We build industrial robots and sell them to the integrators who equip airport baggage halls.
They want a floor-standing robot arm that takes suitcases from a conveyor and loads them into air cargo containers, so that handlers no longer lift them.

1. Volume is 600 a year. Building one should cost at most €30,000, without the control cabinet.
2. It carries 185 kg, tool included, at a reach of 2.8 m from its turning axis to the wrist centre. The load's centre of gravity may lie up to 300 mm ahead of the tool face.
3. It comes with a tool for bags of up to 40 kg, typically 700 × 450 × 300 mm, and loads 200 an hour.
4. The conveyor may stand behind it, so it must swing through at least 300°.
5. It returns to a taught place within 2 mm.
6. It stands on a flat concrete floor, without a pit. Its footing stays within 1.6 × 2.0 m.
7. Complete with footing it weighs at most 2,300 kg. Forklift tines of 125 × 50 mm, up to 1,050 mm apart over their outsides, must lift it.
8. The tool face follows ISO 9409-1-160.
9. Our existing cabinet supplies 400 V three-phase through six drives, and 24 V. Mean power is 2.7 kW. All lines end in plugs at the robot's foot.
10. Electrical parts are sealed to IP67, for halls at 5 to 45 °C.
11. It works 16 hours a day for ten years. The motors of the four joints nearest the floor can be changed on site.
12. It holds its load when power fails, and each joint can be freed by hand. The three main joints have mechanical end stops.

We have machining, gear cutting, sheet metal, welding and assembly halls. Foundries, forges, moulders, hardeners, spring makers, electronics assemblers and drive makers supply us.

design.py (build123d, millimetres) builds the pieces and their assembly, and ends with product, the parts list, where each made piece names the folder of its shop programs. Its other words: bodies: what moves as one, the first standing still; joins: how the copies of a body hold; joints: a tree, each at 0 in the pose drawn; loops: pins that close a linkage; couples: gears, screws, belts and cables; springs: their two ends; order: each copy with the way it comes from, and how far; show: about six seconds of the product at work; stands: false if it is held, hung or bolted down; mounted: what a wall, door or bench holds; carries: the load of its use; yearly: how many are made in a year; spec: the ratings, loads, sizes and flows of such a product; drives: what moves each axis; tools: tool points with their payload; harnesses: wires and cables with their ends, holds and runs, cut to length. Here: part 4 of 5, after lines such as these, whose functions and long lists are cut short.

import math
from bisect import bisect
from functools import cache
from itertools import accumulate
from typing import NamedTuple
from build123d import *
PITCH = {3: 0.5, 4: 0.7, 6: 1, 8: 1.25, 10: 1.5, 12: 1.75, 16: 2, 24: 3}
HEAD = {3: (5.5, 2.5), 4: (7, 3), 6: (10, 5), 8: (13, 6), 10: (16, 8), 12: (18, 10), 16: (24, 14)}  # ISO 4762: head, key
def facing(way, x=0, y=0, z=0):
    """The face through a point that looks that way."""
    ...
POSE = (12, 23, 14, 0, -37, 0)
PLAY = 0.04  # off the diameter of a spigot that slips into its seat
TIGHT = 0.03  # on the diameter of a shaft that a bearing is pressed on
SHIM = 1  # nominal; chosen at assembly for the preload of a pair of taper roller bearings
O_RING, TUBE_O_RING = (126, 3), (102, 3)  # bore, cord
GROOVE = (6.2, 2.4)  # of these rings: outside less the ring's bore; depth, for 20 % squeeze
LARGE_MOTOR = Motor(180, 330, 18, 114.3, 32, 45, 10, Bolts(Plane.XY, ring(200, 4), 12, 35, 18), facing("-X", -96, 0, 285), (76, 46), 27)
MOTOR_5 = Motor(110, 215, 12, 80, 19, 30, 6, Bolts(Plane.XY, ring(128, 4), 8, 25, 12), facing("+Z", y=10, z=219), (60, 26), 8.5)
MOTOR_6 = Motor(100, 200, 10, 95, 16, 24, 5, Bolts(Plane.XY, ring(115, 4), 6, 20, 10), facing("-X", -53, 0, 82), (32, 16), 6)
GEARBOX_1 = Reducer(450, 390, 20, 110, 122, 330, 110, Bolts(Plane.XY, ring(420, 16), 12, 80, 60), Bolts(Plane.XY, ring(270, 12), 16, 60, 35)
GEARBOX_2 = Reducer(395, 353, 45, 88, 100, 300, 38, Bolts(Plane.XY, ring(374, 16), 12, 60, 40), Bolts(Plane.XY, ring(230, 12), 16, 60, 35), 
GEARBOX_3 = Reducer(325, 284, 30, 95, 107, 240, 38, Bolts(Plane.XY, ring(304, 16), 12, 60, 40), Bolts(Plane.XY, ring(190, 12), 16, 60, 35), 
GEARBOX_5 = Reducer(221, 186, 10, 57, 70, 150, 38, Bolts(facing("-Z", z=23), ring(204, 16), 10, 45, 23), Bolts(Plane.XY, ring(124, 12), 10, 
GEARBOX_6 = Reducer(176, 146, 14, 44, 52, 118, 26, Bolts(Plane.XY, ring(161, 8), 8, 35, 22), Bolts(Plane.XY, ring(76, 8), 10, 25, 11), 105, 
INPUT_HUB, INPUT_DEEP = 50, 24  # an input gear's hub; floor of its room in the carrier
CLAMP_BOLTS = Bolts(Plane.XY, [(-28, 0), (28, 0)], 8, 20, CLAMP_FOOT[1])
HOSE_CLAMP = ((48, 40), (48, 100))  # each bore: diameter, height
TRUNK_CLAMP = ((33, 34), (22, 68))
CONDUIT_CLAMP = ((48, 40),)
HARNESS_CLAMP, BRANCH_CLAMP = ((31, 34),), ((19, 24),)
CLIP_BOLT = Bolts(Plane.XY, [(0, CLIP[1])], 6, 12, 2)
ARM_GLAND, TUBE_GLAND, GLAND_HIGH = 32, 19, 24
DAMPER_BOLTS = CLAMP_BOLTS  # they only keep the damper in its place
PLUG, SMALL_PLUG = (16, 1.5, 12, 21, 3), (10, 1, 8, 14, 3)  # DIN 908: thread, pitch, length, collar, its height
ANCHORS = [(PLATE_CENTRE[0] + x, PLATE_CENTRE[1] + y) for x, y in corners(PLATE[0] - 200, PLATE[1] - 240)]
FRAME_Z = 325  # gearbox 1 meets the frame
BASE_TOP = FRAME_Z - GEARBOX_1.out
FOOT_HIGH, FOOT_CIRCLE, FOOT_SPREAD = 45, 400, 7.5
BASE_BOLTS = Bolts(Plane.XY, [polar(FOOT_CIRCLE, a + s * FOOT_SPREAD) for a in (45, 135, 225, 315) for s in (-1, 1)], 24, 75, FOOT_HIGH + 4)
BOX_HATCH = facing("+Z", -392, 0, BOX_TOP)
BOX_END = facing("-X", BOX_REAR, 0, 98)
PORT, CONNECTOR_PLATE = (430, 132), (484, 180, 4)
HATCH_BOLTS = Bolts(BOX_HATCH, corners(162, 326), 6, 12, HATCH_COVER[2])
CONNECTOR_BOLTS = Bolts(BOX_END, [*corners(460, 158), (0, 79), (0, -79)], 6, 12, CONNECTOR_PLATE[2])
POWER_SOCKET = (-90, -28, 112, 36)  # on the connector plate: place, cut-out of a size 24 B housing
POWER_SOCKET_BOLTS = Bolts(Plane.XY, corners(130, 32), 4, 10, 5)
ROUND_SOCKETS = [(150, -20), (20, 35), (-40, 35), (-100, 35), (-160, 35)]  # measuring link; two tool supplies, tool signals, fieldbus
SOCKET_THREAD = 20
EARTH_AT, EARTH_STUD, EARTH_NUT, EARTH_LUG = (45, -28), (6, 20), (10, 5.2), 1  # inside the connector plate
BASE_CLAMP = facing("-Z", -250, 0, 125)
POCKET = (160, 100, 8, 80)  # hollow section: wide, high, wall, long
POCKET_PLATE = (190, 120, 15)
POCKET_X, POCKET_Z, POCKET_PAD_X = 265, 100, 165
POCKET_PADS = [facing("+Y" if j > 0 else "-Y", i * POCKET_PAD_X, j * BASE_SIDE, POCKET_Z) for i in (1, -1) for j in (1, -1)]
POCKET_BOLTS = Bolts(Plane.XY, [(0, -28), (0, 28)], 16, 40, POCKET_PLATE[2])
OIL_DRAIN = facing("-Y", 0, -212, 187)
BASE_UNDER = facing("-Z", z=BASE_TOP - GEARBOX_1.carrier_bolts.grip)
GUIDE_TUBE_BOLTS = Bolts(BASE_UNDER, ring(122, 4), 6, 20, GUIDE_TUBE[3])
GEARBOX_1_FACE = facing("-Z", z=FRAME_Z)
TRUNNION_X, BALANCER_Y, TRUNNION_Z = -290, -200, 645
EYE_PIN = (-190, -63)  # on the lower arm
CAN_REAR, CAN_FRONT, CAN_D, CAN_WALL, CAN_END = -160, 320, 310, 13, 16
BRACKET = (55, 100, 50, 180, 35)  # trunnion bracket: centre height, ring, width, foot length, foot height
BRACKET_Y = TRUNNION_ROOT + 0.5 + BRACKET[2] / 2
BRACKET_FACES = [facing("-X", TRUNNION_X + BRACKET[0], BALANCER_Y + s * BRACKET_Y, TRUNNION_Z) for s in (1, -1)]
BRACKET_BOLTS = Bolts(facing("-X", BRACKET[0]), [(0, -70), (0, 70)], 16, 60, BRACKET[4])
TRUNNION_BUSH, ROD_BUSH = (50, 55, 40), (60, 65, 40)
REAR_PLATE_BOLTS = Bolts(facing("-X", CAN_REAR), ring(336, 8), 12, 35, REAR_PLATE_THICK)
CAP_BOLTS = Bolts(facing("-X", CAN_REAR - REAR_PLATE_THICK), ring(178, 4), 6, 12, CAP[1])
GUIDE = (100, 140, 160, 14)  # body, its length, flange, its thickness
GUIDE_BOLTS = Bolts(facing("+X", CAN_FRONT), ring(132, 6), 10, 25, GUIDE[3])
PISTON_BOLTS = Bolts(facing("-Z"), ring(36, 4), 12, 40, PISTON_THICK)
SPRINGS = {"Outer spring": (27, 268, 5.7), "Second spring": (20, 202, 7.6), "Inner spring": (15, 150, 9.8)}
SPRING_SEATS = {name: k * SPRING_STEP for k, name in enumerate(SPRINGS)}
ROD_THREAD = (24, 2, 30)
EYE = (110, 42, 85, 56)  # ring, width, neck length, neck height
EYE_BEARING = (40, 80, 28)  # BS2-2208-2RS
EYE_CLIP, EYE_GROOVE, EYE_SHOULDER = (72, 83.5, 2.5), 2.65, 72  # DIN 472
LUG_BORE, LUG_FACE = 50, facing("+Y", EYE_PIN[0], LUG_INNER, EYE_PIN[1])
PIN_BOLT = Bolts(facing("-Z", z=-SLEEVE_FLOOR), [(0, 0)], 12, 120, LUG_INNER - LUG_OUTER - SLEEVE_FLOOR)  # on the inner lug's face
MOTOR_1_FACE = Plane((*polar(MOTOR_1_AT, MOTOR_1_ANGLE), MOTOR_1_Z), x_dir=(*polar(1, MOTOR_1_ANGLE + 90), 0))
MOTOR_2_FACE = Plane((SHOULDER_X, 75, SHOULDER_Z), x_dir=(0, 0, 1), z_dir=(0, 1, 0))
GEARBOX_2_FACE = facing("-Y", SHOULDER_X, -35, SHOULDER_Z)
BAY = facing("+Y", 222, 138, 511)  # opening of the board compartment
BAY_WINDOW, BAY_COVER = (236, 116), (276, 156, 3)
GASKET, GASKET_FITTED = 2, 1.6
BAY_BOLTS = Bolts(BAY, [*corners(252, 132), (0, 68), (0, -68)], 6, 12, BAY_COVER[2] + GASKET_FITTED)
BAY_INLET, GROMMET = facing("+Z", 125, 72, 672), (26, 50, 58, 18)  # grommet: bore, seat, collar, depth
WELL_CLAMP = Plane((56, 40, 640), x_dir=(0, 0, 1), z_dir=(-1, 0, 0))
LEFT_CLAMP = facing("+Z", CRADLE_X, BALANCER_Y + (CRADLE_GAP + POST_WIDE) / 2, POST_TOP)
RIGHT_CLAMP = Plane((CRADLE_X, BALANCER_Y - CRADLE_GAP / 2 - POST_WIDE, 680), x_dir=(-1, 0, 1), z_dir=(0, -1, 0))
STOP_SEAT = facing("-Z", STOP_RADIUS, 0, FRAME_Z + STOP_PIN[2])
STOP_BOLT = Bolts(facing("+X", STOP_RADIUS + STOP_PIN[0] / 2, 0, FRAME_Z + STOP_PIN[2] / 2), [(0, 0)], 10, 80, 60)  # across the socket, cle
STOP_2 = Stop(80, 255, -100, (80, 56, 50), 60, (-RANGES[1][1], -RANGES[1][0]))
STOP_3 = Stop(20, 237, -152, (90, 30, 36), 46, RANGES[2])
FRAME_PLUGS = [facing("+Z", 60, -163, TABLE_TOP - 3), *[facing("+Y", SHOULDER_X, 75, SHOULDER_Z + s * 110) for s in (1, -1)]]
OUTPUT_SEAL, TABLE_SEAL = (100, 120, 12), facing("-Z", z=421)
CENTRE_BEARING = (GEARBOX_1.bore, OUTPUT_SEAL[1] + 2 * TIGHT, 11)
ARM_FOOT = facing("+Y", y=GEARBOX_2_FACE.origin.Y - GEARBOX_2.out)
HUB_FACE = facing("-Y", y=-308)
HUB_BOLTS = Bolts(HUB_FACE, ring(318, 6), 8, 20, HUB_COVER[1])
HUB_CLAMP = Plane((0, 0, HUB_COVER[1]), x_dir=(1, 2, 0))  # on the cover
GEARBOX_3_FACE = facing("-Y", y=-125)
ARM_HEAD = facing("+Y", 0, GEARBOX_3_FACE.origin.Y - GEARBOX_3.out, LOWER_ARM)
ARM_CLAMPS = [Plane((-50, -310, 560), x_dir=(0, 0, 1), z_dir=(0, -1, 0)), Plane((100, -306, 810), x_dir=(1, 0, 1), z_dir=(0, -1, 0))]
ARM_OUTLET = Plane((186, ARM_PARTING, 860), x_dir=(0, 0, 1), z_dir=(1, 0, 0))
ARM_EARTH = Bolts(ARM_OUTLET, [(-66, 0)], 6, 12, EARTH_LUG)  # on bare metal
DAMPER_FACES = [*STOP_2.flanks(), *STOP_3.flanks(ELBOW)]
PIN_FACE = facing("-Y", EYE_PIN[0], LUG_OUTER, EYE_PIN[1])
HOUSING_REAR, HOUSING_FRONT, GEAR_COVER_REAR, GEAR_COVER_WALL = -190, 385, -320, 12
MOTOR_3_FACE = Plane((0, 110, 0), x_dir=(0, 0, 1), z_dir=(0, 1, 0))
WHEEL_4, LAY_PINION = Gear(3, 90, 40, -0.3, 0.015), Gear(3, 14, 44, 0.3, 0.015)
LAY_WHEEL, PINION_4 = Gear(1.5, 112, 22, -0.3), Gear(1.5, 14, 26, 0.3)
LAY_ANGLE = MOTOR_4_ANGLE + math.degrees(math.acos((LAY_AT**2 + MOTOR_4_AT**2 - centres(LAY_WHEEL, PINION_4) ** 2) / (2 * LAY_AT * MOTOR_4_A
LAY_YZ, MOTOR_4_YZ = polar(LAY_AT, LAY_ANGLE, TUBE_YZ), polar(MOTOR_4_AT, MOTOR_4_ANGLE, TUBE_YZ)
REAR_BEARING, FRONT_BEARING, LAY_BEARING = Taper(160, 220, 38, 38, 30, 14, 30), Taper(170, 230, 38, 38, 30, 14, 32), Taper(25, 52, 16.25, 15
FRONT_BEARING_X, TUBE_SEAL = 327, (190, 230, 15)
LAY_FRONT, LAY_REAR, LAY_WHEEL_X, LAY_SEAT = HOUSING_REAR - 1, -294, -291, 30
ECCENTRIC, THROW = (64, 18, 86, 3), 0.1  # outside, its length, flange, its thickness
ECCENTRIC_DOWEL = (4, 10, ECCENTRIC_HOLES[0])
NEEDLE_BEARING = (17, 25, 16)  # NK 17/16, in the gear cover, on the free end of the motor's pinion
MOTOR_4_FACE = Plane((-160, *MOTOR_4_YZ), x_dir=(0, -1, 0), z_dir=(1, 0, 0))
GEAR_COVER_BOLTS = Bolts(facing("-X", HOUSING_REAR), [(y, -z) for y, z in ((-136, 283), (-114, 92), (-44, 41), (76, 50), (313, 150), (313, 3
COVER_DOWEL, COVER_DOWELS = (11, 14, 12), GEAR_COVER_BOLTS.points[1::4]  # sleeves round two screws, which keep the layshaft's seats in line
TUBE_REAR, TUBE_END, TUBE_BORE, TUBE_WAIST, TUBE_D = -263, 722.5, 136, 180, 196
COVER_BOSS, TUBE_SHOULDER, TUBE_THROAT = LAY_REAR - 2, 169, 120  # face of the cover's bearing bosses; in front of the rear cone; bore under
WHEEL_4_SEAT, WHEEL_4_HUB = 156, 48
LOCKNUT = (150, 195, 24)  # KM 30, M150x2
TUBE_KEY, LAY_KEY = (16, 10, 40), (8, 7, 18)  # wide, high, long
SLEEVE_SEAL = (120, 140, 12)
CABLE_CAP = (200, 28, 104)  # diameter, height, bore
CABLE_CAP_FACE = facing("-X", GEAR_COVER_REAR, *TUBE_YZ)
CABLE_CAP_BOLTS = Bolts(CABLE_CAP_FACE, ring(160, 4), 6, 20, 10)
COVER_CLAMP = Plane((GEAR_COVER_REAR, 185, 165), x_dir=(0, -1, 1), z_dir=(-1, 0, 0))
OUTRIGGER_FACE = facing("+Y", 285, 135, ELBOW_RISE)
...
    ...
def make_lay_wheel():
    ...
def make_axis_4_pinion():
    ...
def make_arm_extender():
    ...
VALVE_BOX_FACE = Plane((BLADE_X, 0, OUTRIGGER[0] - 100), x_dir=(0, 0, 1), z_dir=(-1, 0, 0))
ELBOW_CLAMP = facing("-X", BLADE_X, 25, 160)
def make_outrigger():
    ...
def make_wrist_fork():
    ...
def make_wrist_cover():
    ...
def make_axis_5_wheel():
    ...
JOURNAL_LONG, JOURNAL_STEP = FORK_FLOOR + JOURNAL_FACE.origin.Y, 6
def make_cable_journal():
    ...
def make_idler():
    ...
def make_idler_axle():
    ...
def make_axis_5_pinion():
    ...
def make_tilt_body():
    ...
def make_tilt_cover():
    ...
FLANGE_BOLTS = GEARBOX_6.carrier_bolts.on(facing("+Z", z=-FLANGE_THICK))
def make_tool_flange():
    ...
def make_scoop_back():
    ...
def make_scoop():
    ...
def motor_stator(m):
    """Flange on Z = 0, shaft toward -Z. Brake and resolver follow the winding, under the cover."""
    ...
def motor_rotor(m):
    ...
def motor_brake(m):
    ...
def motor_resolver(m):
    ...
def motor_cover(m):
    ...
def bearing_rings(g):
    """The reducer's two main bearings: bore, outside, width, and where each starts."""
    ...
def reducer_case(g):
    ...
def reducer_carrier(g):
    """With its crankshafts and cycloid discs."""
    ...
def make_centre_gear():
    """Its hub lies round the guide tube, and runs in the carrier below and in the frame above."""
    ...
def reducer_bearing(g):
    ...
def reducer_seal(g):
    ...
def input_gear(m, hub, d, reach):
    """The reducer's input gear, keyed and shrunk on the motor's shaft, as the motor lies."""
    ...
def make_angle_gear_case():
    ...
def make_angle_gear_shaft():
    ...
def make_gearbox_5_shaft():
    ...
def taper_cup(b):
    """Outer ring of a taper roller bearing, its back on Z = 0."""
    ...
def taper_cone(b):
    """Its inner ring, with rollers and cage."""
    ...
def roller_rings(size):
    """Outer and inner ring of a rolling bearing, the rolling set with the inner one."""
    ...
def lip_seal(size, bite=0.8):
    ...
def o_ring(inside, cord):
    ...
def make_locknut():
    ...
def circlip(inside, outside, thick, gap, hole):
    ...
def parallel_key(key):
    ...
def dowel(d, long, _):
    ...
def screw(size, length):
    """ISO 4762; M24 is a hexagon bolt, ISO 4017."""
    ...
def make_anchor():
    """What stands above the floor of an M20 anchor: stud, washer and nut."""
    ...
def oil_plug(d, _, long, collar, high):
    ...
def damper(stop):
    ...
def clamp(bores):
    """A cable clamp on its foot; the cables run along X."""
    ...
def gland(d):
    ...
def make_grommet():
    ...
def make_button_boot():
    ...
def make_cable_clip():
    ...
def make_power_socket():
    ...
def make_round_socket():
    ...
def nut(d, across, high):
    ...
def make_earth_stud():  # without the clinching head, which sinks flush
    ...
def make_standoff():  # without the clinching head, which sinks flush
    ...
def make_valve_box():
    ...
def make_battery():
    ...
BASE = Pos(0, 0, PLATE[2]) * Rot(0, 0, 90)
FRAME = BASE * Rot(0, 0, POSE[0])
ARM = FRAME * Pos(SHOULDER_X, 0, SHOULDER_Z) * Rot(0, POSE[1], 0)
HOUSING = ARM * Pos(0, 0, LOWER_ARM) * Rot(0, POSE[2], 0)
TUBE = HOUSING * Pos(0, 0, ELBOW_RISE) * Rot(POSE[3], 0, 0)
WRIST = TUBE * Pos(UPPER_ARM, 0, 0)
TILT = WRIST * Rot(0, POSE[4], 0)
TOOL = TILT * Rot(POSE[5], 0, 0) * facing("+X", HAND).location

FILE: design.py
def point(link, *xyz):
    return [round(v, 3) for v in (link * Pos(*xyz)).position]


def way(link, *xyz):
    return [round(v, 6) for v in ((link * Pos(*xyz)).position - link.position).normalized()]


def on(link, face, up=0, spin=0):
    return link * face.location * Pos(0, 0, up) * Rot(0, 0, spin)


def meshed(a, spin, b, toward):
    """How gear b is turned to mesh with gear a, from which it lies toward that angle."""
    return toward + 180 + 180 / b.teeth - (spin - toward) * a.teeth / b.teeth


EYE_AT = (FRAME.inverse() * ARM * Pos(EYE_PIN[0], 0, EYE_PIN[1])).position - Vector(TRUNNION_X, 0, TRUNNION_Z)
CAN = FRAME * Pos(TRUNNION_X, BALANCER_Y, TRUNNION_Z) * Rot(0, -math.degrees(math.atan2(EYE_AT.Z, EYE_AT.X)), 0)
PISTON_X = EYE_AT.length - EYE[2] - ROD_LONG
PISTON, ROD_EYE = on(CAN, facing("+X", PISTON_X)), on(CAN, facing("-Y", EYE_AT.length))
SPRING_FITTED = {name: CAN_FRONT - CAN_END - PISTON_X - 2 * seat for name, seat in SPRING_SEATS.items()}
FLIP = Rot(180, 0, 0)
LAY_SPIN = meshed(WHEEL_4, POSE[3], LAY_PINION, LAY_ANGLE)
PINION_4_SPIN = meshed(LAY_WHEEL, LAY_SPIN, PINION_4, math.degrees(math.atan2(MOTOR_4_YZ[1] - LAY_YZ[1], MOTOR_4_YZ[0] - LAY_YZ[0])))
IDLER_SPIN = meshed(WHEEL_5, POSE[4], IDLER, 180)
SPINDLE, LEFT = on(TUBE, facing("+X")), on(WRIST, facing("+Y"))
LAYSHAFT = on(HOUSING, facing("+X", 0, *LAY_YZ), spin=LAY_SPIN)
INPUT_SHAFT = on(WRIST, facing("+Y"), spin=POSE[4])
IDLER_AXIS = on(WRIST, facing("+Y", IDLER_X), spin=IDLER_SPIN)
CROSS_SHAFT = on(WRIST, facing("+Y", PINION_5_X), spin=meshed(IDLER, IDLER_SPIN, PINION_5, 180))
MOTORS = [on(FRAME, MOTOR_1_FACE), on(FRAME, MOTOR_2_FACE), on(HOUSING, MOTOR_3_FACE), on(HOUSING, MOTOR_4_FACE), on(WRIST, MOTOR_5_FACE), on(TILT, MOTOR_6_FACE)]
ROTOR_4 = on(HOUSING, facing("+X", *MOTOR_4_FACE.origin), spin=PINION_4_SPIN)
GEARBOXES = {1: (GEARBOX_1, on(FRAME, GEARBOX_1_FACE)), 2: (GEARBOX_2, on(FRAME, GEARBOX_2_FACE)), 3: (GEARBOX_3, on(HOUSING, GEARBOX_3_FACE)),
             5: (GEARBOX_5, on(WRIST, GEARBOX_5_FACE)), 6: (GEARBOX_6, on(TILT, GEARBOX_6_FACE))}
CONNECTORS = on(BASE, BOX_END, CONNECTOR_PLATE[2])
POCKETS = [on(BASE, pad, spin=0 if pad.origin.X > 0 else 180) for pad in POCKET_PADS]
COVER = on(FRAME, BAY, GASKET_FITTED)
BOARD_Z = BAY_COVER[2] - STANDOFF[1]
VALVES = on(on(HOUSING, OUTRIGGER_FACE), VALVE_BOX_FACE)
TRUNK_CLAMPS = [on(BASE, BASE_CLAMP), on(FRAME, WELL_CLAMP)]
HOSE_CLAMPS = [on(FRAME, LEFT_CLAMP), on(FRAME, RIGHT_CLAMP), on(on(ARM, HUB_FACE), HUB_CLAMP)]
CONDUIT_CLAMPS = [on(ARM, pad) for pad in ARM_CLAMPS]
ELBOW_HOLD = on(on(HOUSING, OUTRIGGER_FACE), ELBOW_CLAMP)
EARTH = CONNECTORS * Pos(*EARTH_AT) * FLIP
TUBE_INLET = on(HOUSING, CABLE_CAP_FACE, CABLE_CAP[1])
PLUGS = [*(on(FRAME, p) for p in FRAME_PLUGS), *(on(HOUSING, p) for p in HOUSING_PLUGS + GEAR_COVER_PLUGS), on(BASE, OIL_DRAIN)]
WRIST_PLUGS = [*(on(WRIST, p) for p in FORK_PLUGS), *(on(TILT, p) for p in TILT_PLUGS)]
DAMPERS = [on(ARM, pad) for pad in DAMPER_FACES]
ECCENTRICS = [on(HOUSING, face) for face in ECCENTRIC_FACES]

# every screwed joint: the body that it belongs to, its places, its screws
FASTENINGS = {
    "base": ("base", [BASE], BASE_BOLTS),
    "pockets": ("base", POCKETS, POCKET_BOLTS),
    "base cover": ("base", [BASE], HATCH_BOLTS),
    "connector plate": ("base", [BASE], CONNECTOR_BOLTS),
    "power socket": ("base", [CONNECTORS * Pos(*POWER_SOCKET[:2])], POWER_SOCKET_BOLTS),
    "base clamp": ("base", TRUNK_CLAMPS[:1], CLAMP_BOLTS),
    "guide tube": ("base", [BASE], GUIDE_TUBE_BOLTS),
    "carrier 1": ("base", [BASE], carrier_bolts(GEARBOX_1, GEARBOX_1_FACE)),
    **{f"case {k}": (link, [GEARBOXES[k][1]], GEARBOXES[k][0].case_bolts) for k, link in ((1, "frame"), (2, "frame"), (3, "arm housing"), (5, "arm tube"), (6, "tilt body"))},
    **{f"motor {k + 1}": (link, [MOTORS[k]], motor.bolts) for k, (link, motor) in enumerate(
        2 * [("frame", LARGE_MOTOR)] + 2 * [("arm housing", LARGE_MOTOR)] + [("arm tube", MOTOR_5), ("tilt body", MOTOR_6)])},
    "stop pin": ("frame", [FRAME], STOP_BOLT),
    "frame cover": ("frame", [FRAME], BAY_BOLTS._replace(points=BAY_BOLTS.points[2:])),
    "button guard": ("frame", [FRAME], GUARD_BOLTS),
    "boards": ("frame", [COVER], BATTERY_BOLTS._replace(face=facing("-Z", z=BOARD_Z), points=STANDOFFS)),
    "well clamp": ("frame", TRUNK_CLAMPS[1:], CLAMP_BOLTS),
    "post clamps": ("frame", HOSE_CLAMPS[:2], CLAMP_BOLTS),
    "brackets": ("frame", [on(FRAME, pad) for pad in BRACKET_FACES], BRACKET_BOLTS.on(Plane.XY)),
    "rod guide": ("balancer", [CAN], GUIDE_BOLTS),
    "rear plate": ("balancer", [CAN], REAR_PLATE_BOLTS),
    "balancer cap": ("balancer", [CAN], CAP_BOLTS),
    "piston": ("balancer rod", [PISTON], PISTON_BOLTS),
    "shoulder": ("lower arm", [ARM], SHOULDER_BOLTS),
    "elbow": ("lower arm", [ARM], ELBOW_BOLTS),
    "eye pin": ("lower arm", [on(ARM, LUG_FACE)], PIN_BOLT),
    "hub cover": ("lower arm", [ARM], HUB_BOLTS),
    "dampers": ("lower arm", DAMPERS, DAMPER_BOLTS),
    "arm earth": ("lower arm", [ARM], ARM_EARTH),
    "arm clamps": ("lower arm", [HOSE_CLAMPS[2], *CONDUIT_CLAMPS, on(ARM, ARM_OUTLET)], CLAMP_BOLTS),
    "gear cover": ("arm housing", [HOUSING], GEAR_COVER_BOLTS),
    "cable cap": ("arm housing", [HOUSING], CABLE_CAP_BOLTS),
    "housing clamps": ("arm housing", [on(HOUSING, COVER_CLAMP), TUBE_INLET], CLAMP_BOLTS),
    "elbow clamp": ("arm housing", [ELBOW_HOLD], ELBOW_CLAMP_BOLTS),
    "outrigger": ("arm housing", [HOUSING], OUTRIGGER_BOLTS),
    "valve box": ("arm housing", [VALVES], VALVE_BOX_BOLTS),
    "extender": ("arm tube", [TUBE], EXTENDER_BOLTS),
    "wrist": ("arm tube", [WRIST], WRIST_BOLTS),
    "angle gear": ("arm tube", [WRIST], ANGLE_GEAR_BOLTS),
    "idler": ("arm tube", [WRIST], IDLER_BOLT),
    "wrist clip": ("arm tube", [on(WRIST, WRIST_CLIP)], CLIP_BOLT),
    "wrist covers": ("arm tube", [on(WRIST, side) for side in WRIST_SIDES], WRIST_COVER_BOLTS),
    "carrier 5": ("tilt body", [TILT], CARRIER_5_BOLTS),

    "journal": ("tilt body", [TILT], JOURNAL_BOLTS),
    "tilt cover": ("tilt body", [TILT], TILT_COVER_BOLTS),
    "flange": ("flange", [TOOL], FLANGE_BOLTS),
    "scoop": ("flange", [TOOL], SCOOP_BOLTS),
}
SCREW_PLACES, SCREWS = {}, {name: [] for name in FASTENINGS}
for name, (_, places, bolts) in FASTENINGS.items():
    alike = SCREW_PLACES.setdefault((bolts.size, bolts.length), [])
    for place in places:
        for xy in bolts.points:
            alike.append(on(place, bolts.face, bolts.grip) * Pos(*xy))
            SCREWS[name].append(f"Screw M{bolts.size}x{bolts.length}-{len(alike)}")


def put(piece, places):
    return [place * piece for place in places]


def screws(size, length):
    return put(screw(size, length), SCREW_PLACES[size, length])


def main_bearings(axis):
    gearbox, place = GEARBOXES[axis]
    return put(reducer_bearing(gearbox), [place * Pos(0, 0, z) for z in bearing_rings(gearbox)[3]])


def pilot_place(axis):
    return GEARBOXES[axis][1] * Pos(0, 0, GEARBOXES[axis][0].o_ring_at)


def spring(name):
    """The room that its coils take"""
    wire, outside, _ = SPRINGS[name]
    return PISTON * Pos(0, 0, SPRING_SEATS[name]) * sleeve(outside - 2 * wire, outside, SPRING_FITTED[name])


def seal_place(axis):
    return GEARBOXES[axis][1] * Pos(0, 0, GEARBOXES[axis][0].front) * FLIP


TUBE_BEARINGS = [SPINDLE * Pos(0, 0, HOUSING_REAR + REAR_BEARING[2]) * FLIP, SPINDLE * Pos(0, 0, FRONT_BEARING_X)]
LAY_BEARINGS = [LAYSHAFT * Pos(0, 0, LAY_FRONT + LAY_BEARING[2]) * FLIP, LAYSHAFT * Pos(0, 0, LAY_REAR - LAY_BEARING[2])]
TILT_BEARING_PLACE = on(TILT, JOURNAL_FACE, JOURNAL_LONG - TILT_BEARING[2])
TRUNNIONS = [FRAME * Pos(TRUNNION_X, BALANCER_Y, TRUNNION_Z) * side * Pos(0, BRACKET_Y, 0) for side in (Rot(), FLIP)]

if __name__ == "__main__":
    assembly = Compound(children=[
        BASE * make_floor_plate(),  # Floor plate-1
        *put(make_anchor(), [BASE * Pos(*xy) for xy in ANCHORS]),  # Floor anchor
        BASE * make_base(),  # Base-1
        *put(sleeve(25, 44, 4), [BASE * Pos(*xy, FOOT_HIGH) for xy in BASE_BOLTS.points]),  # Base washer
        *put(make_pocket_plate(), POCKETS),  # Pocket plate
        *put(make_fork_pocket(), [p * Pos(POCKET_X - POCKET_PAD_X, 0, POCKET_PLATE[2] + POCKET[0] / 2) * Rot(0, 90, 0) for p in POCKETS]),  # Fork pocket
        on(BASE, BOX_HATCH) * make_base_cover(),  # Base cover-1
        on(BASE, BOX_END) * make_connector_plate(),  # Connector plate-1
        CONNECTORS * Pos(*POWER_SOCKET[:2]) * make_power_socket(),  # Power socket-1
        *put(make_round_socket(), [CONNECTORS * Pos(*xy) for xy in ROUND_SOCKETS]),  # Round socket
        *put(nut(SOCKET_THREAD, 26, 4), [on(BASE, BOX_END) * Pos(*xy) * FLIP for xy in ROUND_SOCKETS]),  # Socket nut
        EARTH * make_earth_stud(),  # Earth stud-1
        *put(nut(EARTH_STUD[0], *EARTH_NUT), [EARTH * Pos(0, 0, CONNECTOR_PLATE[2] + z) for z in (0, EARTH_NUT[1] + EARTH_LUG)]),  # Earth nut
        *put(clamp(TRUNK_CLAMP), TRUNK_CLAMPS),  # Trunk clamp
        BASE * Pos(BASE_UNDER.origin) * make_guide_tube(),  # Guide tube-1
        on(BASE, BASE_UNDER, -GROOVE[1] / 2) * o_ring(*TUBE_O_RING),  # Guide tube O-ring-1
        on(BASE, GEARBOX_1_FACE) * reducer_carrier(GEARBOX_1),  # Gearbox 1 carrier-1
        GEARBOXES[1][1] * reducer_case(GEARBOX_1),  # Gearbox 1 case-1
        *main_bearings(1),  # Gearbox 1 main bearing
        seal_place(1) * reducer_seal(GEARBOX_1),  # Gearbox 1 seal-1
        pilot_place(1) * o_ring(*GEARBOX_1.o_ring),  # Gearbox 1 O-ring-1
        FRAME * Pos(0, 0, FRAME_Z + GEARBOX_1.back - 1) * make_centre_gear(),  # Gearbox 1 centre gear-1
        on(FRAME, TABLE_SEAL, OUTPUT_SEAL[2]) * sleeve(*CENTRE_BEARING),  # Gearbox 1 centre bearing-1
        MOTORS[0] * input_gear(LARGE_MOTOR, INPUT_HUB, INPUT_HUB, 93),  # Gearbox 1 input gear-1
        FRAME * make_frame(),  # Frame-1
        *put(lip_seal(OUTPUT_SEAL), [on(FRAME, TABLE_SEAL), on(WRIST, WRIST_SIDES[1], FORK_GAP - FORK_SIDE)]),  # Shaft seal
        on(FRAME, STOP_SEAT) * make_stop_pin(),  # Stop pin-1
        *put(motor_stator(LARGE_MOTOR), MOTORS[:4]),  # Large motor stator
        *put(motor_rotor(LARGE_MOTOR), [*MOTORS[:3], ROTOR_4]),  # Large motor rotor
        *put(motor_brake(LARGE_MOTOR), MOTORS[:4]),  # Large motor brake
        *put(motor_resolver(LARGE_MOTOR), MOTORS[:4]),  # Large motor resolver
        *put(motor_cover(LARGE_MOTOR), MOTORS[:4]),  # Large motor cover
        *put(o_ring(*O_RING), [place * Pos(0, 0, GROOVE[1] / 2) for place in (*MOTORS[:4], on(HOUSING, CABLE_CAP_FACE) * FLIP, BASE * Pos(0, 0, BASE_TOP))]),  # Flange O-ring
        on(FRAME, BAY) * make_frame_gasket(),  # Frame gasket-1
        COVER * make_frame_cover(),  # Frame cover-1
        *put(make_standoff(), [COVER * Pos(*xy, BAY_COVER[2]) * FLIP for xy in STANDOFFS]),  # Standoff
        COVER * Pos(MEASURING_X, 0, BOARD_Z) * FLIP * make_measuring_board(),  # Measuring board-1
        COVER * Pos(BRAKE_X, 0, BOARD_Z - BOARD_THICK) * make_brake_board(),  # Brake release board-1
        on(COVER, BATTERY_FACE) * make_battery(),  # Battery-1
        *put(make_button_boot(), [COVER * Pos(BRAKE_X + x, y) for x, y in BUTTONS]),  # Button boot
        COVER * Pos(0, 0, BAY_COVER[2]) * make_button_guard(),  # Button guard-1
        on(FRAME, BAY_INLET) * make_grommet(),  # Bay grommet-1
        *put(clamp(HOSE_CLAMP), HOSE_CLAMPS),  # Hose clamp
        GEARBOXES[2][1] * reducer_case(GEARBOX_2),  # Gearbox 2 case-1
        *main_bearings(2),  # Gearbox 2 main bearing
        seal_place(2) * reducer_seal(GEARBOX_2),  # Gearbox 2 seal-1
        pilot_place(2) * o_ring(*GEARBOX_2.o_ring),  # Gearbox 2 O-ring-1
        on(ARM, SHOULDER_BOLTS.face, -GEARBOX_2.out) * reducer_carrier(GEARBOX_2),  # Gearbox 2 carrier-1
        MOTORS[1] * input_gear(LARGE_MOTOR, INPUT_HUB, GEARBOX_2.bore - 2, 130),  # Gearbox 2 input gear-1
        ARM * make_lower_arm(),  # Lower arm-1
        on(ARM, HUB_FACE) * make_hub_cover(),  # Hub cover-1
        *put(damper(STOP_2), DAMPERS[:2]),  # Axis 2 damper
        *put(damper(STOP_3), DAMPERS[2:]),  # Axis 3 damper
        *put(clamp(CONDUIT_CLAMP), CONDUIT_CLAMPS),  # Conduit clamp
        on(ARM, ARM_OUTLET) * gland(ARM_GLAND),  # Arm gland-1
        *put(make_trunnion_bracket(), TRUNNIONS),  # Trunnion bracket
        *put(sleeve(*TRUNNION_BUSH), [on(place, facing("+Y"), 2 - BRACKET[2] / 2) for place in TRUNNIONS]),  # Trunnion bush
        CAN * make_balancer_housing(),  # Balancer housing-1
        on(CAN, REAR_PLATE_BOLTS.face) * make_rear_plate(),  # Rear plate-1
        on(CAN, CAP_BOLTS.face) * make_balancer_cap(),  # Balancer cap-1
        on(CAN, GUIDE_BOLTS.face) * make_rod_guide(),  # Rod guide-1
        *put(sleeve(*ROD_BUSH), [on(CAN, GUIDE_BOLTS.face, z) for z in (2 - GUIDE[1], GUIDE[3] - 2 - ROD_BUSH[2])]),  # Rod bush
        spring("Outer spring"),  # Outer spring-1
        spring("Second spring"),  # Second spring-1
        spring("Inner spring"),  # Inner spring-1
        PISTON * make_piston(),  # Piston-1
        PISTON * make_pull_rod(),  # Pull rod-1
        ROD_EYE * make_rod_eye(),  # Rod eye-1
        ROD_EYE * Pos(0, 0, -EYE_BEARING[2] / 2) * roller_rings(EYE_BEARING)[0],  # Eye bearing outer ring-1
        ROD_EYE * Pos(0, 0, -EYE_BEARING[2] / 2) * roller_rings(EYE_BEARING)[1],  # Eye bearing inner ring-1
        ROD_EYE * Pos(0, 0, EYE_BEARING[2] / 2) * circlip(*EYE_CLIP, gap=26, hole=3),  # Eye circlip-1
        on(ARM, PIN_FACE) * FLIP * make_eye_pin(),  # Eye pin-1
        on(ARM, LUG_FACE) * make_eye_sleeve(),  # Eye sleeve-1
        on(ARM, ELBOW_BOLTS.face, -GEARBOX_3.out) * reducer_carrier(GEARBOX_3),  # Gearbox 3 carrier-1
        GEARBOXES[3][1] * reducer_case(GEARBOX_3),  # Gearbox 3 case-1
        *main_bearings(3),  # Gearbox 3 main bearing
        seal_place(3) * reducer_seal(GEARBOX_3),  # Gearbox 3 seal-1
        pilot_place(3) * o_ring(*GEARBOX_3.o_ring),  # Gearbox 3 O-ring-1
        MOTORS[2] * input_gear(LARGE_MOTOR, INPUT_HUB, GEARBOX_3.bore - 2, 255),  # Gearbox 3 input gear-1
        HOUSING * make_arm_housing(),  # Arm housing-1
        HOUSING * make_gear_cover(),  # Gear cover-1
        *put(sleeve(*COVER_DOWEL), [on(HOUSING, GEAR_COVER_BOLTS.face, -COVER_DOWEL[2] / 2) * Pos(*xy) for xy in COVER_DOWELS]),  # Cover dowel
        on(HOUSING, CABLE_CAP_FACE) * make_cable_cap(),  # Cable cap-1
        TUBE_INLET * gland(TUBE_GLAND),  # Tube gland-1
        ELBOW_HOLD * clamp(HARNESS_CLAMP),  # Elbow clamp-1
        on(HOUSING, COVER_CLAMP) * clamp(BRANCH_CLAMP),  # Branch clamp-1
        on(HOUSING, OUTRIGGER_FACE) * make_outrigger(),  # Outrigger-1
        VALVES * make_valve_box(),  # Valve box-1
        *put(oil_plug(*PLUG), PLUGS),  # Oil plug
        *put(oil_plug(*SMALL_PLUG), WRIST_PLUGS),  # Wrist plug
        ROTOR_4 * FLIP * make_axis_4_pinion(),  # Axis 4 pinion-1
        on(HOUSING, facing("-X", COVER_BOSS, *MOTOR_4_YZ)) * sleeve(NEEDLE_BEARING[0] + PLAY / 2, NEEDLE_BEARING[1] + TIGHT, NEEDLE_BEARING[2]),  # Pinion bearing-1
        *put(make_eccentric(), ECCENTRICS),  # Layshaft eccentric
        *put(dowel(*ECCENTRIC_DOWEL), [place * Pos(*ECCENTRIC_DOWEL[2], ECCENTRIC[3] - ECCENTRIC_DOWEL[1]) for place in ECCENTRICS]),  # Eccentric dowel
        LAYSHAFT * make_layshaft(),  # Layshaft-1
        LAYSHAFT * Pos(0, 0, LAY_WHEEL_X) * make_lay_wheel(),  # Lay wheel-1
        on(LAYSHAFT, LAY_KEY_BED) * parallel_key(LAY_KEY),  # Layshaft key-1
        *put(taper_cup(LAY_BEARING), LAY_BEARINGS),  # Layshaft bearing outer ring
        *put(taper_cone(LAY_BEARING), LAY_BEARINGS),  # Layshaft bearing inner ring
        LAY_BEARINGS[1] * FLIP * sleeve(42, LAY_BEARING.d - 0.1, SHIM),  # Layshaft shim-1
        SPINDLE * make_arm_tube(),  # Arm tube-1
        SPINDLE * Pos(0, 0, HOUSING_REAR - WHEEL_4_HUB) * make_axis_4_wheel(),  # Axis 4 wheel-1
        *put(parallel_key(TUBE_KEY), [on(SPINDLE, bed) for bed in TUBE_KEY_BEDS]),  # Tube key
        SPINDLE * Pos(0, 0, HOUSING_REAR - WHEEL_4_HUB) * FLIP * make_locknut(),  # Locknut-1
        TUBE_BEARINGS[0] * FLIP * sleeve(REAR_BEARING.bore + 0.2, 190, SHIM),  # Tube shim-1
        TUBE_BEARINGS[0] * taper_cup(REAR_BEARING),  # Rear bearing outer ring-1
        TUBE_BEARINGS[0] * taper_cone(REAR_BEARING),  # Rear bearing inner ring-1
        TUBE_BEARINGS[1] * taper_cup(FRONT_BEARING),  # Front bearing outer ring-1
        TUBE_BEARINGS[1] * taper_cone(FRONT_BEARING),  # Front bearing inner ring-1
        SPINDLE * Pos(0, 0, HOUSING_FRONT - 1) * FLIP * lip_seal(TUBE_SEAL),  # Tube seal-1
        SPINDLE * Pos(0, 0, TUBE_REAR + SLEEVE_SEAL[2]) * FLIP * lip_seal(SLEEVE_SEAL),  # Sleeve seal-1
        SPINDLE * Pos(0, 0, TUBE_END) * make_arm_extender(),  # Arm extender-1
        WRIST * make_wrist_fork(),  # Wrist fork-1
        *put(make_wrist_cover(), [on(WRIST, side) for side in WRIST_SIDES]),  # Wrist cover
        on(WRIST, WRIST_CLIP) * make_cable_clip(),  # Cable clip-1
        MOTORS[4] * motor_stator(MOTOR_5),  # Motor 5 stator-1
        MOTORS[4] * motor_rotor(MOTOR_5),  # Motor 5 rotor-1
        MOTORS[4] * motor_brake(MOTOR_5),  # Motor 5 brake-1
        MOTORS[4] * motor_resolver(MOTOR_5),  # Motor 5 resolver-1
        MOTORS[4] * motor_cover(MOTOR_5),  # Motor 5 cover-1
        WRIST * make_angle_gear_case(),  # Angle gear case-1
        CROSS_SHAFT * make_angle_gear_shaft(),  # Angle gear shaft-1
        MOTORS[4] * input_gear(MOTOR_5, 32, 32, 58),  # Angle gear input-1
        CROSS_SHAFT * Pos(0, 0, GEAR_5_Y) * make_axis_5_pinion(),  # Axis 5 pinion-1
        IDLER_AXIS * Pos(0, 0, GEAR_5_Y) * make_idler(),  # Idler-1
        IDLER_AXIS * Pos(0, 0, GEAR_5_Y) * roller_rings(IDLER_BEARING)[0],  # Idler bearing outer ring-1
        IDLER_AXIS * Pos(0, 0, GEAR_5_Y) * roller_rings(IDLER_BEARING)[1],  # Idler bearing inner ring-1
        IDLER_AXIS * Pos(0, 0, GEAR_5_Y - IDLER_CLIP[2]) * circlip(*IDLER_CLIP, gap=12, hole=2.5),  # Idler circlip-1
        IDLER_AXIS * Pos(0, 0, FORK_SIDE) * sleeve(*IDLER_SPACER),  # Idler spacer-1
        on(WRIST, IDLER_SEAT) * make_idler_axle(),  # Idler axle-1
        INPUT_SHAFT * Pos(0, 0, GEAR_5_Y) * make_axis_5_wheel(),  # Axis 5 wheel-1
        INPUT_SHAFT * make_gearbox_5_shaft(),  # Gearbox 5 input gear-1
        GEARBOXES[5][1] * reducer_case(GEARBOX_5),  # Gearbox 5 case-1
        *main_bearings(5),  # Gearbox 5 main bearing
        seal_place(5) * reducer_seal(GEARBOX_5),  # Gearbox 5 seal-1
        pilot_place(5) * o_ring(*GEARBOX_5.o_ring),  # Gearbox 5 O-ring-1
        on(TILT, GEARBOX_5_FACE) * reducer_carrier(GEARBOX_5),  # Gearbox 5 carrier-1
        TILT_BEARING_PLACE * roller_rings(TILT_BEARING)[0],  # Tilt bearing outer ring-1
        TILT_BEARING_PLACE * roller_rings(TILT_BEARING)[1],  # Tilt bearing inner ring-1
        TILT * make_tilt_body(),  # Tilt body-1
        on(TILT, JOURNAL_FACE) * make_cable_journal(),  # Cable journal-1
        on(TILT, TILT_COVER_BOLTS.face) * make_tilt_cover(),  # Tilt cover-1
        MOTORS[5] * motor_stator(MOTOR_6),  # Motor 6 stator-1
        MOTORS[5] * motor_rotor(MOTOR_6),  # Motor 6 rotor-1
        MOTORS[5] * motor_brake(MOTOR_6),  # Motor 6 brake-1
        MOTORS[5] * motor_resolver(MOTOR_6),  # Motor 6 resolver-1
        MOTORS[5] * motor_cover(MOTOR_6),  # Motor 6 cover-1
        MOTORS[5] * input_gear(MOTOR_6, GEARBOX_6.bore - 2, GEARBOX_6.bore - 2, 56),  # Gearbox 6 input gear-1
        GEARBOXES[6][1] * reducer_case(GEARBOX_6),  # Gearbox 6 case-1
        *main_bearings(6),  # Gearbox 6 main bearing
        seal_place(6) * reducer_seal(GEARBOX_6),  # Gearbox 6 seal-1
        pilot_place(6) * o_ring(*GEARBOX_6.o_ring),  # Gearbox 6 O-ring-1
        on(TOOL, FLANGE_BOLTS.face, -GEARBOX_6.out) * reducer_carrier(GEARBOX_6),  # Gearbox 6 carrier-1
        TOOL * make_tool_flange(),  # Tool flange-1
        TOOL * Pos(*FLANGE_DOWEL[2], -FLANGE_DOWEL[1] / 2) * dowel(*FLANGE_DOWEL),  # Tool dowel-1
        TOOL * make_scoop_back(),  # Scoop back-1
        on(TOOL, Plane((0, -SCOOP_DROP, SCOOP_BACK[2]), x_dir=(0, 0, 1), z_dir=(0, 1, 0))) * make_scoop(),  # Bag scoop-1
        *screws(3, 6),  # Screw M3x6
        *screws(4, 10),  # Screw M4x10
        *screws(6, 12),  # Screw M6x12
        *screws(6, 20),  # Screw M6x20
        *screws(6, 25),  # Screw M6x25
        *screws(8, 16),  # Screw M8x16
        *screws(8, 20),  # Screw M8x20
        *screws(8, 25),  # Screw M8x25
        *screws(8, 35),  # Screw M8x35
        *screws(8, 60),  # Screw M8x60
        *screws(10, 25),  # Screw M10x25
        *screws(10, 35),  # Screw M10x35
        *screws(10, 45),  # Screw M10x45
        *screws(10, 50),  # Screw M10x50
        *screws(10, 80),  # Screw M10x80
        *screws(10, 120),  # Screw M10x120
        *screws(12, 30),  # Screw M12x30
        *screws(12, 35),  # Screw M12x35
        *screws(12, 40),  # Screw M12x40
        *screws(12, 60),  # Screw M12x60
        *screws(12, 80),  # Screw M12x80
        *screws(12, 120),  # Screw M12x120
        *screws(16, 40),  # Screw M16x40
        *screws(16, 60),  # Screw M16x60
        *screws(24, 75),  # Screw M24x75
    ])


# ================================================================ the product
def copies(piece, count):
    return [f"{piece}-{k + 1}" for k in range(count)]


def made(name, material, finish, **more):
    return {name: {"folder": name.lower().replace(" ", "_"), "material": material, "finish": finish, **more}}


def bought(name, sold_as, finish, grams, material="steel C45", **more):
    return {name: {"bought": sold_as, "material": material, "finish": finish, "grams": round(grams), **more}}


def thread(d, pitch, start, end, male=False):
    return {"male": male, "d": d, "pitch": pitch, "from": list(start), "to": list(end)}


def tapped(*sets):
    return [thread(b.size, PITCH[b.size], b.face.from_local_coords((*xy, 0)), b.face.from_local_coords((*xy, -b.thread))) for b in sets for xy in b.points]


def servo(name, m, rating):
    sold_as, grams = f"AC servo motor {rating}, with 24 V spring-applied brake and resolver", 1000 * m.kg
    return (bought(f"{name} stator", sold_as, WHITE, 0.58 * grams) | bought(f"{name} rotor", sold_as, "steel", 0.25 * grams)
            | bought(f"{name} brake", sold_as, "blackened steel", 0.12 * grams) | bought(f"{name} resolver", sold_as, "steel", 0.01 * grams)
            | bought(f"{name} cover", sold_as, WHITE, 0.04 * grams, "aluminium A380"))


def cycloidal(axis):
    g, name = GEARBOXES[axis][0], f"Gearbox {axis}"
    sold_as, grams = f"cycloidal reducer {g.d} mm, {g.ratio} to 1, with angular-contact main bearings, nbr seals and input gear{' in bearings of its own' * g.from_behind}", 1000 * g.kg
    centre = bought(f"{name} centre gear", sold_as, "steel", 0.06 * grams) | bought(f"{name} centre bearing", sold_as, "steel", 130) if axis == 1 else {}
    return (bought(f"{name} case", sold_as, WHITE, 0.28 * grams) | bought(f"{name} main bearing", sold_as, "steel", 0.035 * grams, "bearing steel 100Cr6")
            | bought(f"{name} carrier", sold_as, "steel", (0.63 - 0.06 * bool(centre)) * grams, threads=[] if g.from_behind else tapped(carrier_bolts(g, Plane.XY)))
            | bought(f"{name} seal", sold_as, "black rubber", 0.002 * grams, "rubber NBR") | bought(f"{name} O-ring", sold_as, "black rubber", 0.003 * g.pilot * g.o_ring[1] ** 2, "rubber NBR")
            | bought(f"{name} input gear", sold_as, "steel", {1: 1080, 2: 1050, 3: 2050, 5: 380, 6: 145}[axis]) | centre)


def bearing(name, sold_as, grams):
    return bought(f"{name} outer ring", sold_as, "ground steel", 0.35 * grams, "bearing steel 100Cr6") | bought(f"{name} inner ring", sold_as, "ground steel", 0.65 * grams, "bearing steel 100Cr6")


def rings(name, k=1):
    return [f"{name} outer ring-{k}", f"{name} inner ring-{k}"]


def shaft_seal(name, size, grams):
    return bought(name, "rotary shaft seal {} x {} x {}, type A, nbr".format(*size), "black rubber", grams, "rubber NBR")


def motor_part(axis, part):
    return f"Large motor {part}-{axis}" if axis < 5 else f"Motor {axis} {part}-1"


def motor_case(axis):
    return [motor_part(axis, part) for part in ("stator", "brake", "resolver", "cover")]


def gearbox_case(axis):
    return [f"Gearbox {axis} case-1", *copies(f"Gearbox {axis} main bearing", 2), f"Gearbox {axis} seal-1", f"Gearbox {axis} O-ring-1", *["Gearbox 1 centre bearing-1"] * (axis == 1)]


WHITE, RED, IVORY = "white paint", "#8c2a3a paint", "#e4ddbd rubber"
IRON, MILD, SHEET, SHAFT, GEAR_STEEL, CAST_ALLOY, BAR_ALLOY = ("ductile iron", "mild steel S235", "steel DC01", "alloy steel 42CrMo4", "case-hardening steel 16MnCr5",
                                                                "aluminium A356", "aluminium 6061-T6")
PIECES = (
    made("Floor plate", MILD, "#55535a paint") | made("Base", IRON, WHITE) | made("Fork pocket", MILD, RED) | made("Pocket plate", MILD, RED)
    | made("Base cover", SHEET, WHITE) | made("Connector plate", SHEET, "zinc steel") | made("Guide tube", BAR_ALLOY, "aluminium")
    | made("Frame", IRON, WHITE) | made("Stop pin", MILD, "blackened steel") | made("Frame cover", SHEET, WHITE)
    | made("Measuring board", "FR4", "green") | made("Brake release board", "FR4", "green") | made("Lower arm", IRON, WHITE) | made("Hub cover", BAR_ALLOY, WHITE)
    | made("Trunnion bracket", IRON, WHITE) | made("Balancer housing", IRON, WHITE) | made("Rear plate", MILD, WHITE) | made("Balancer cap", BAR_ALLOY, WHITE)
    | made("Rod guide", BAR_ALLOY, WHITE) | {name: made(name, "spring steel", "blackened steel")[name] for name in SPRINGS}
    | made("Piston", "steel C45", "steel") | made("Pull rod", SHAFT, "chrome", threads=[thread(*ROD_THREAD[:2], (0, 0, ROD_LONG), (0, 0, ROD_LONG + ROD_THREAD[2]), True)])
    | made("Rod eye", "steel C45", "blackened steel", threads=[thread(*ROD_THREAD[:2], EYE_NECK.origin, EYE_NECK.offset(-EYE_THREAD[0]).origin)])
    | made("Eye pin", SHAFT, "blackened steel") | made("Eye sleeve", SHAFT, "blackened steel") | made("Layshaft eccentric", "steel C45", "steel")
    | made("Arm housing", IRON, WHITE) | made("Gear cover", CAST_ALLOY, WHITE) | made("Cable cap", BAR_ALLOY, WHITE) | made("Outrigger", MILD, "zinc steel")
    | made("Axis 4 pinion", GEAR_STEEL, "steel") | made("Layshaft", GEAR_STEEL, "steel") | made("Lay wheel", GEAR_STEEL, "steel") | made("Axis 4 wheel", GEAR_STEEL, "steel")
    | made("Arm tube", IRON, WHITE) | made("Arm extender", IRON, WHITE) | made("Wrist fork", CAST_ALLOY, WHITE) | made("Wrist cover", CAST_ALLOY, WHITE)
    | made("Axis 5 pinion", GEAR_STEEL, "steel") | made("Idler", GEAR_STEEL, "steel") | made("Idler axle", SHAFT, "steel") | made("Axis 5 wheel", GEAR_STEEL, "steel")
    | made("Cable journal", "steel C45", "steel") | made("Tilt body", IRON, WHITE) | made("Tilt cover", SHEET, WHITE) | made("Tool flange", "steel C45", "blackened steel")
    | made("Scoop back", "aluminium 5052-H32", "aluminium") | made("Bag scoop", "aluminium 5052-H32", "aluminium") | made("Frame gasket", "rubber NBR", "black rubber")
    | made("Button guard", BAR_ALLOY, WHITE)
    | servo("Large motor", LARGE_MOTOR, "400 V 5 kW, 34 N m at stall, 85 N m peak, to 3600 rpm") | servo("Motor 5", MOTOR_5, "400 V 2.5 kW, 13 N m at stall, 32 N m peak, to 3000 rpm")
    | servo("Motor 6", MOTOR_6, "400 V 1.5 kW, 7 N m at stall, 18 N m peak, to 4000 rpm") | cycloidal(1) | cycloidal(2) | cycloidal(3) | cycloidal(5) | cycloidal(6)
    | bought("Angle gear case", ANGLE_UNIT := "sealed spiral bevel gearbox, 2 to 1, 60 N m, 120 N m peak, 6 arcmin", "aluminium", 4900, CAST_ALLOY, threads=tapped(ANGLE_GEAR_BOLTS, MOTOR_5.bolts.on(MOTOR_5_FACE)))
    | bought("Angle gear shaft", ANGLE_UNIT, "steel", 2000) | bought("Angle gear input", ANGLE_UNIT, "steel", 270)
    | bearing("Rear bearing", "taper roller bearing 32932, 160 x 220 x 38", 4200) | bearing("Front bearing", "taper roller bearing 32934, 170 x 230 x 38", 4500)
    | bearing("Layshaft bearing", "taper roller bearing 30205, 25 x 52 x 16.25", 150) | bearing("Tilt bearing", "deep groove ball bearing 61920-2RS, 100 x 140 x 20", 830)
    | bearing("Eye bearing", "sealed spherical roller bearing BS2-2208-2RS, 40 x 80 x 28", 570) | bearing("Idler bearing", "deep groove ball bearing 6004 C3, 20 x 42 x 12", 69)
    | bought("Pinion bearing", "needle roller bearing NK 17/16, 17 x 25 x 16", "ground steel", 24, "bearing steel 100Cr6")
    | shaft_seal("Shaft seal", OUTPUT_SEAL, 91) | shaft_seal("Tube seal", TUBE_SEAL, 280) | shaft_seal("Sleeve seal", SLEEVE_SEAL, 105)
    | bought("Flange O-ring", "O-ring 126 x 3, nbr", "black rubber", 4, "rubber NBR") | bought("Guide tube O-ring", "O-ring 102 x 3, nbr", "black rubber", 3, "rubber NBR")
    | bought("Layshaft shim", "shim ring DIN 988 42 x 52 x 1", "steel", 6) | bought("Tube shim", "shim ring DIN 988 160 x 190 x 1", "steel", 64)
    | bought("Cover dowel", "dowel sleeve 11 x 14 x 12", "ground steel", 6)
    | bought("Standoff", "blind press-in standoff M3 x 12, steel", "zinc steel", 1, threads=[thread(3, PITCH[3], (0, 0, STANDOFF[1]), (0, 0, STANDOFF[1] - STANDOFF[2]))])
    | bought("Trunnion bush", "wrapped composite bush 50 x 55 x 40", "blackened steel", 125) | bought("Rod bush", "wrapped composite bush 60 x 65 x 40", "steel", 150)
    | bought("Eye circlip", "internal circlip DIN 472 80 x 2.5", "blackened steel", 22, "spring steel", flexible=True)
    | bought("Idler circlip", "internal circlip DIN 472 42 x 1.75", "blackened steel", 5, "spring steel", flexible=True)
    | bought("Locknut", "shaft locknut KM 30, M150x2, self-locking", "steel", 2100, threads=[thread(LOCKNUT[0], 2, (0, 0, 0), (0, 0, LOCKNUT[2]))])
    | bought("Tube key", "parallel key DIN 6885 16 x 10 x 40", "steel", 46) | bought("Layshaft key", "parallel key DIN 6885 8 x 7 x 18", "steel", 7)
    | bought("Idler spacer", "spacer sleeve 20 x 28 x 12, ground", "steel", 28) | bought("Floor anchor", "chemical anchor M20 with nut and washer", "zinc steel", 330)
    | bought("Oil plug", "screw plug DIN908 M16x1.5 with captive seal", "zinc steel", 22, threads=[thread(*PLUG[:2], (0, 0, 0), (0, 0, -PLUG[2]), True)])
    | bought("Wrist plug", "screw plug DIN908 M10x1 with captive seal", "zinc steel", 7, threads=[thread(*SMALL_PLUG[:2], (0, 0, 0), (0, 0, -SMALL_PLUG[2]), True)])
    | bought("Axis 2 damper", (BUFFER := "polyurethane buffer block {} x {} x {}, 92 Shore A, bonded to a steel foot").format(*STOP_2.damper), IVORY, 470, "rubber")
    | bought("Axis 3 damper", BUFFER.format(*STOP_3.damper), IVORY, 230, "rubber")
    | bought("Trunk clamp", "twin cable clamp 33 / 22 mm", "black plastic", 110, "PA6") | bought("Hose clamp", "twin conduit clamp 48 mm", "black plastic", 150, "PA6")
    | bought("Conduit clamp", "conduit clamp 48 mm", "black plastic", 90, "PA6") | bought("Elbow clamp", "cable clamp 31 mm", "black plastic", 70, "PA6")
    | bought("Branch clamp", "cable clamp 19 mm", "black plastic", 40, "PA6")
    | bought("Arm gland", "split flange cable gland 32 mm", "black plastic", 30, "PA6") | bought("Tube gland", "flange cable gland 19 mm, with gasket and six-hole epdm insert, IP68", "black plastic", 28, "PA6")
    | bought("Bay grommet", "split sealing bush 50 / 26 mm, epdm, resin-filled, IP68", "black rubber", 38, "rubber EPDM") | bought("Button boot", "sealing push-button cap with stem, for a 12 mm hole", "black rubber", 1, "silicone")
    | bought("Cable clip", "P-clip 11 mm, rubber-lined steel, M6", "zinc steel", 10)
    | bought("Power socket", "modular heavy-duty bulkhead connector, 46 poles, earth contacts leading, 500 V 16 A, IP67 on both sides", "aluminium", 260, "aluminium A380")

    | bought("Round socket", "M23 panel connector", "nickel", 70, "brass C360", threads=[thread(SOCKET_THREAD, 1.5, (0, 0, 0), (0, 0, -14), True)])
    | bought("Socket nut", "panel nut M20x1.5", "nickel", 9, "brass C360", threads=[thread(SOCKET_THREAD, 1.5, (0, 0, 0), (0, 0, 4))])
    | bought("Valve box", "sealed tool supply and fieldbus module, 24 V", "dark grey paint", 1600, "aluminium A380")
    | bought("Battery", "lithium backup battery pack 7.2 V, primary, with protection diode, fuse and lead", "black plastic", 55, "ABS")
    | {"Base washer": {"bought": "ISO7089 M24"}, "Eccentric dowel": {"bought": "ISO2338 4x10"}, "Tool dowel": {"bought": "ISO2338 12x24"}}
    | {"Earth stud": {"bought": "STUD M6x20"}, "Earth nut": {"bought": "ISO4032 M6"}}
    | {f"Screw M{size}x{length}": {"bought": f"{'ISO4762' if size in HEAD else 'ISO4017'} M{size}x{length}"} for size, length in SCREW_PLACES}
)

BALANCER_SPRINGS = [f"{name}-1" for name in SPRINGS]
DAMPER_COPIES = copies("Axis 2 damper", 2) + copies("Axis 3 damper", 2)
BODIES = {
    "base": ["Floor plate-1", "Base-1", "Gearbox 1 carrier-1", f"Oil plug-{len(PLUGS)}"],
    "frame": ["Frame-1", *gearbox_case(1), *gearbox_case(2), *motor_case(1), *motor_case(2), "Flange O-ring-1", "Flange O-ring-2", "Shaft seal-1", "Stop pin-1", "Frame cover-1",
              *copies("Standoff", len(STANDOFFS)), "Measuring board-1", "Brake release board-1", "Battery-1", "Trunk clamp-2", "Hose clamp-1", "Hose clamp-2",
              *copies("Trunnion bracket", 2), *copies("Trunnion bush", 2), *copies("Button boot", len(BUTTONS)), "Button guard-1", "Bay grommet-1", "Frame gasket-1"],
    "lower arm": ["Lower arm-1", "Gearbox 2 carrier-1", "Gearbox 3 carrier-1", "Hub cover-1", "Hose clamp-3", *DAMPER_COPIES, *copies("Conduit clamp", 2), "Arm gland-1",
                  "Eye pin-1", "Eye sleeve-1", "Eye bearing inner ring-1"],
    "arm housing": ["Arm housing-1", *gearbox_case(3), *motor_case(3), *motor_case(4), "Flange O-ring-3", "Flange O-ring-4", "Gear cover-1", "Cable cap-1", "Tube gland-1", "Elbow clamp-1",
                    "Outrigger-1", "Valve box-1", *copies("Layshaft bearing outer ring", 2), "Rear bearing outer ring-1", "Front bearing outer ring-1", "Tube seal-1",
                    "Flange O-ring-5", *copies("Cover dowel", 2), "Layshaft shim-1", "Branch clamp-1", *copies("Layshaft eccentric", 2), *copies("Eccentric dowel", 2), "Pinion bearing-1"],
    "arm tube": ["Arm tube-1", "Axis 4 wheel-1", *copies("Tube key", 2), "Locknut-1", "Rear bearing inner ring-1", "Front bearing inner ring-1", "Sleeve seal-1", "Arm extender-1", "Wrist fork-1",
                 *copies("Wrist cover", 2), "Cable clip-1", *motor_case(5), "Angle gear case-1", "Idler axle-1", "Idler spacer-1", "Idler bearing inner ring-1",
                 "Tube shim-1", *gearbox_case(5), "Tilt bearing outer ring-1", "Shaft seal-2", "Wrist plug-1", "Wrist plug-2"],
    "tilt body": ["Tilt body-1", "Gearbox 5 carrier-1", "Cable journal-1", "Tilt cover-1", "Tilt bearing inner ring-1", *motor_case(6), *gearbox_case(6), "Wrist plug-3", "Wrist plug-4"],
    "flange": ["Tool flange-1", "Gearbox 6 carrier-1", "Tool dowel-1", "Scoop back-1", "Bag scoop-1"],
    "balancer": ["Balancer housing-1", "Rear plate-1", "Balancer cap-1", "Rod guide-1", *copies("Rod bush", 2)],
    "balancer rod": ["Pull rod-1", "Piston-1", "Rod eye-1", "Eye bearing outer ring-1", "Eye circlip-1", *BALANCER_SPRINGS],
    **{f"rotor {k}": [motor_part(k, "rotor"), f"Gearbox {k} input gear-1"] for k in (1, 2, 3, 6)},
    "rotor 4": [motor_part(4, "rotor"), "Axis 4 pinion-1"],
    "rotor 5": [motor_part(5, "rotor"), "Angle gear input-1"],
    "centre gear": ["Gearbox 1 centre gear-1"],
    "layshaft": ["Layshaft-1", "Lay wheel-1", "Layshaft key-1", *copies("Layshaft bearing inner ring", 2)],
    "input shaft": ["Gearbox 5 input gear-1", "Axis 5 wheel-1"],
    "idler": ["Idler-1", "Idler bearing outer ring-1", "Idler circlip-1"],
    "cross shaft": ["Angle gear shaft-1", "Axis 5 pinion-1"],
}
for k, plug in enumerate(copies("Oil plug", len(PLUGS) - 1)):
    BODIES["frame" if k < len(FRAME_PLUGS) else "arm housing"].append(plug)
for name, (link, _, _) in FASTENINGS.items():
    BODIES[link] += SCREWS[name]

# Bushes, seals, dowels and the grommet are sold oversize and drawn nominal; standoffs and the earth stud clinch themselves into the sheet
PRESSED = {
    "Frame-1": ["Shaft seal-1", "Gearbox 1 centre bearing-1", "Bay grommet-1"], "Frame cover-1": copies("Standoff", len(STANDOFFS)) + copies("Button boot", len(BUTTONS)),
    "Connector plate-1": ["Earth stud-1"], "Trunnion bracket-1": ["Trunnion bush-1"], "Trunnion bracket-2": ["Trunnion bush-2"], "Rod guide-1": copies("Rod bush", 2),
    "Arm housing-1": ["Tube seal-1", *copies("Cover dowel", 2), "Eccentric dowel-1"], "Gear cover-1": ["Pinion bearing-1", "Eccentric dowel-2"], "Lower arm-1": ["Eye sleeve-1"],
    "Arm tube-1": ["Axis 4 wheel-1", "Rear bearing inner ring-1", "Front bearing inner ring-1", "Sleeve seal-1"], "Layshaft-1": ["Lay wheel-1", *copies("Layshaft bearing inner ring", 2)],
    "Wrist fork-1": ["Shaft seal-2"], "Idler-1": ["Idler bearing outer ring-1"], "Axis 5 pinion-1": ["Angle gear shaft-1"],
    "Axis 5 wheel-1": ["Gearbox 5 input gear-1"], "Cable journal-1": ["Tilt bearing inner ring-1"], "Tool flange-1": ["Tool dowel-1"],
    **{BODIES[f"rotor {k}"][0]: BODIES[f"rotor {k}"][1:2] for k in range(1, 7)},
}


def hinge(name, carrier, moved, place, travel=None):
    return {"name": name, "type": "hinge", "on": carrier, "moves": moved, "at": point(place, 0, 0, 0), "axis": way(place, 0, 0, 1), **({"range": travel} if travel else {})}


LINKS = list(BODIES)[:7]
AXES = [on(BASE, facing("+Z", z=FRAME_Z)), on(ARM, ARM_FOOT), on(ARM, ARM_HEAD), SPINDLE, on(WRIST, CARRIER_5_FACE), TOOL]
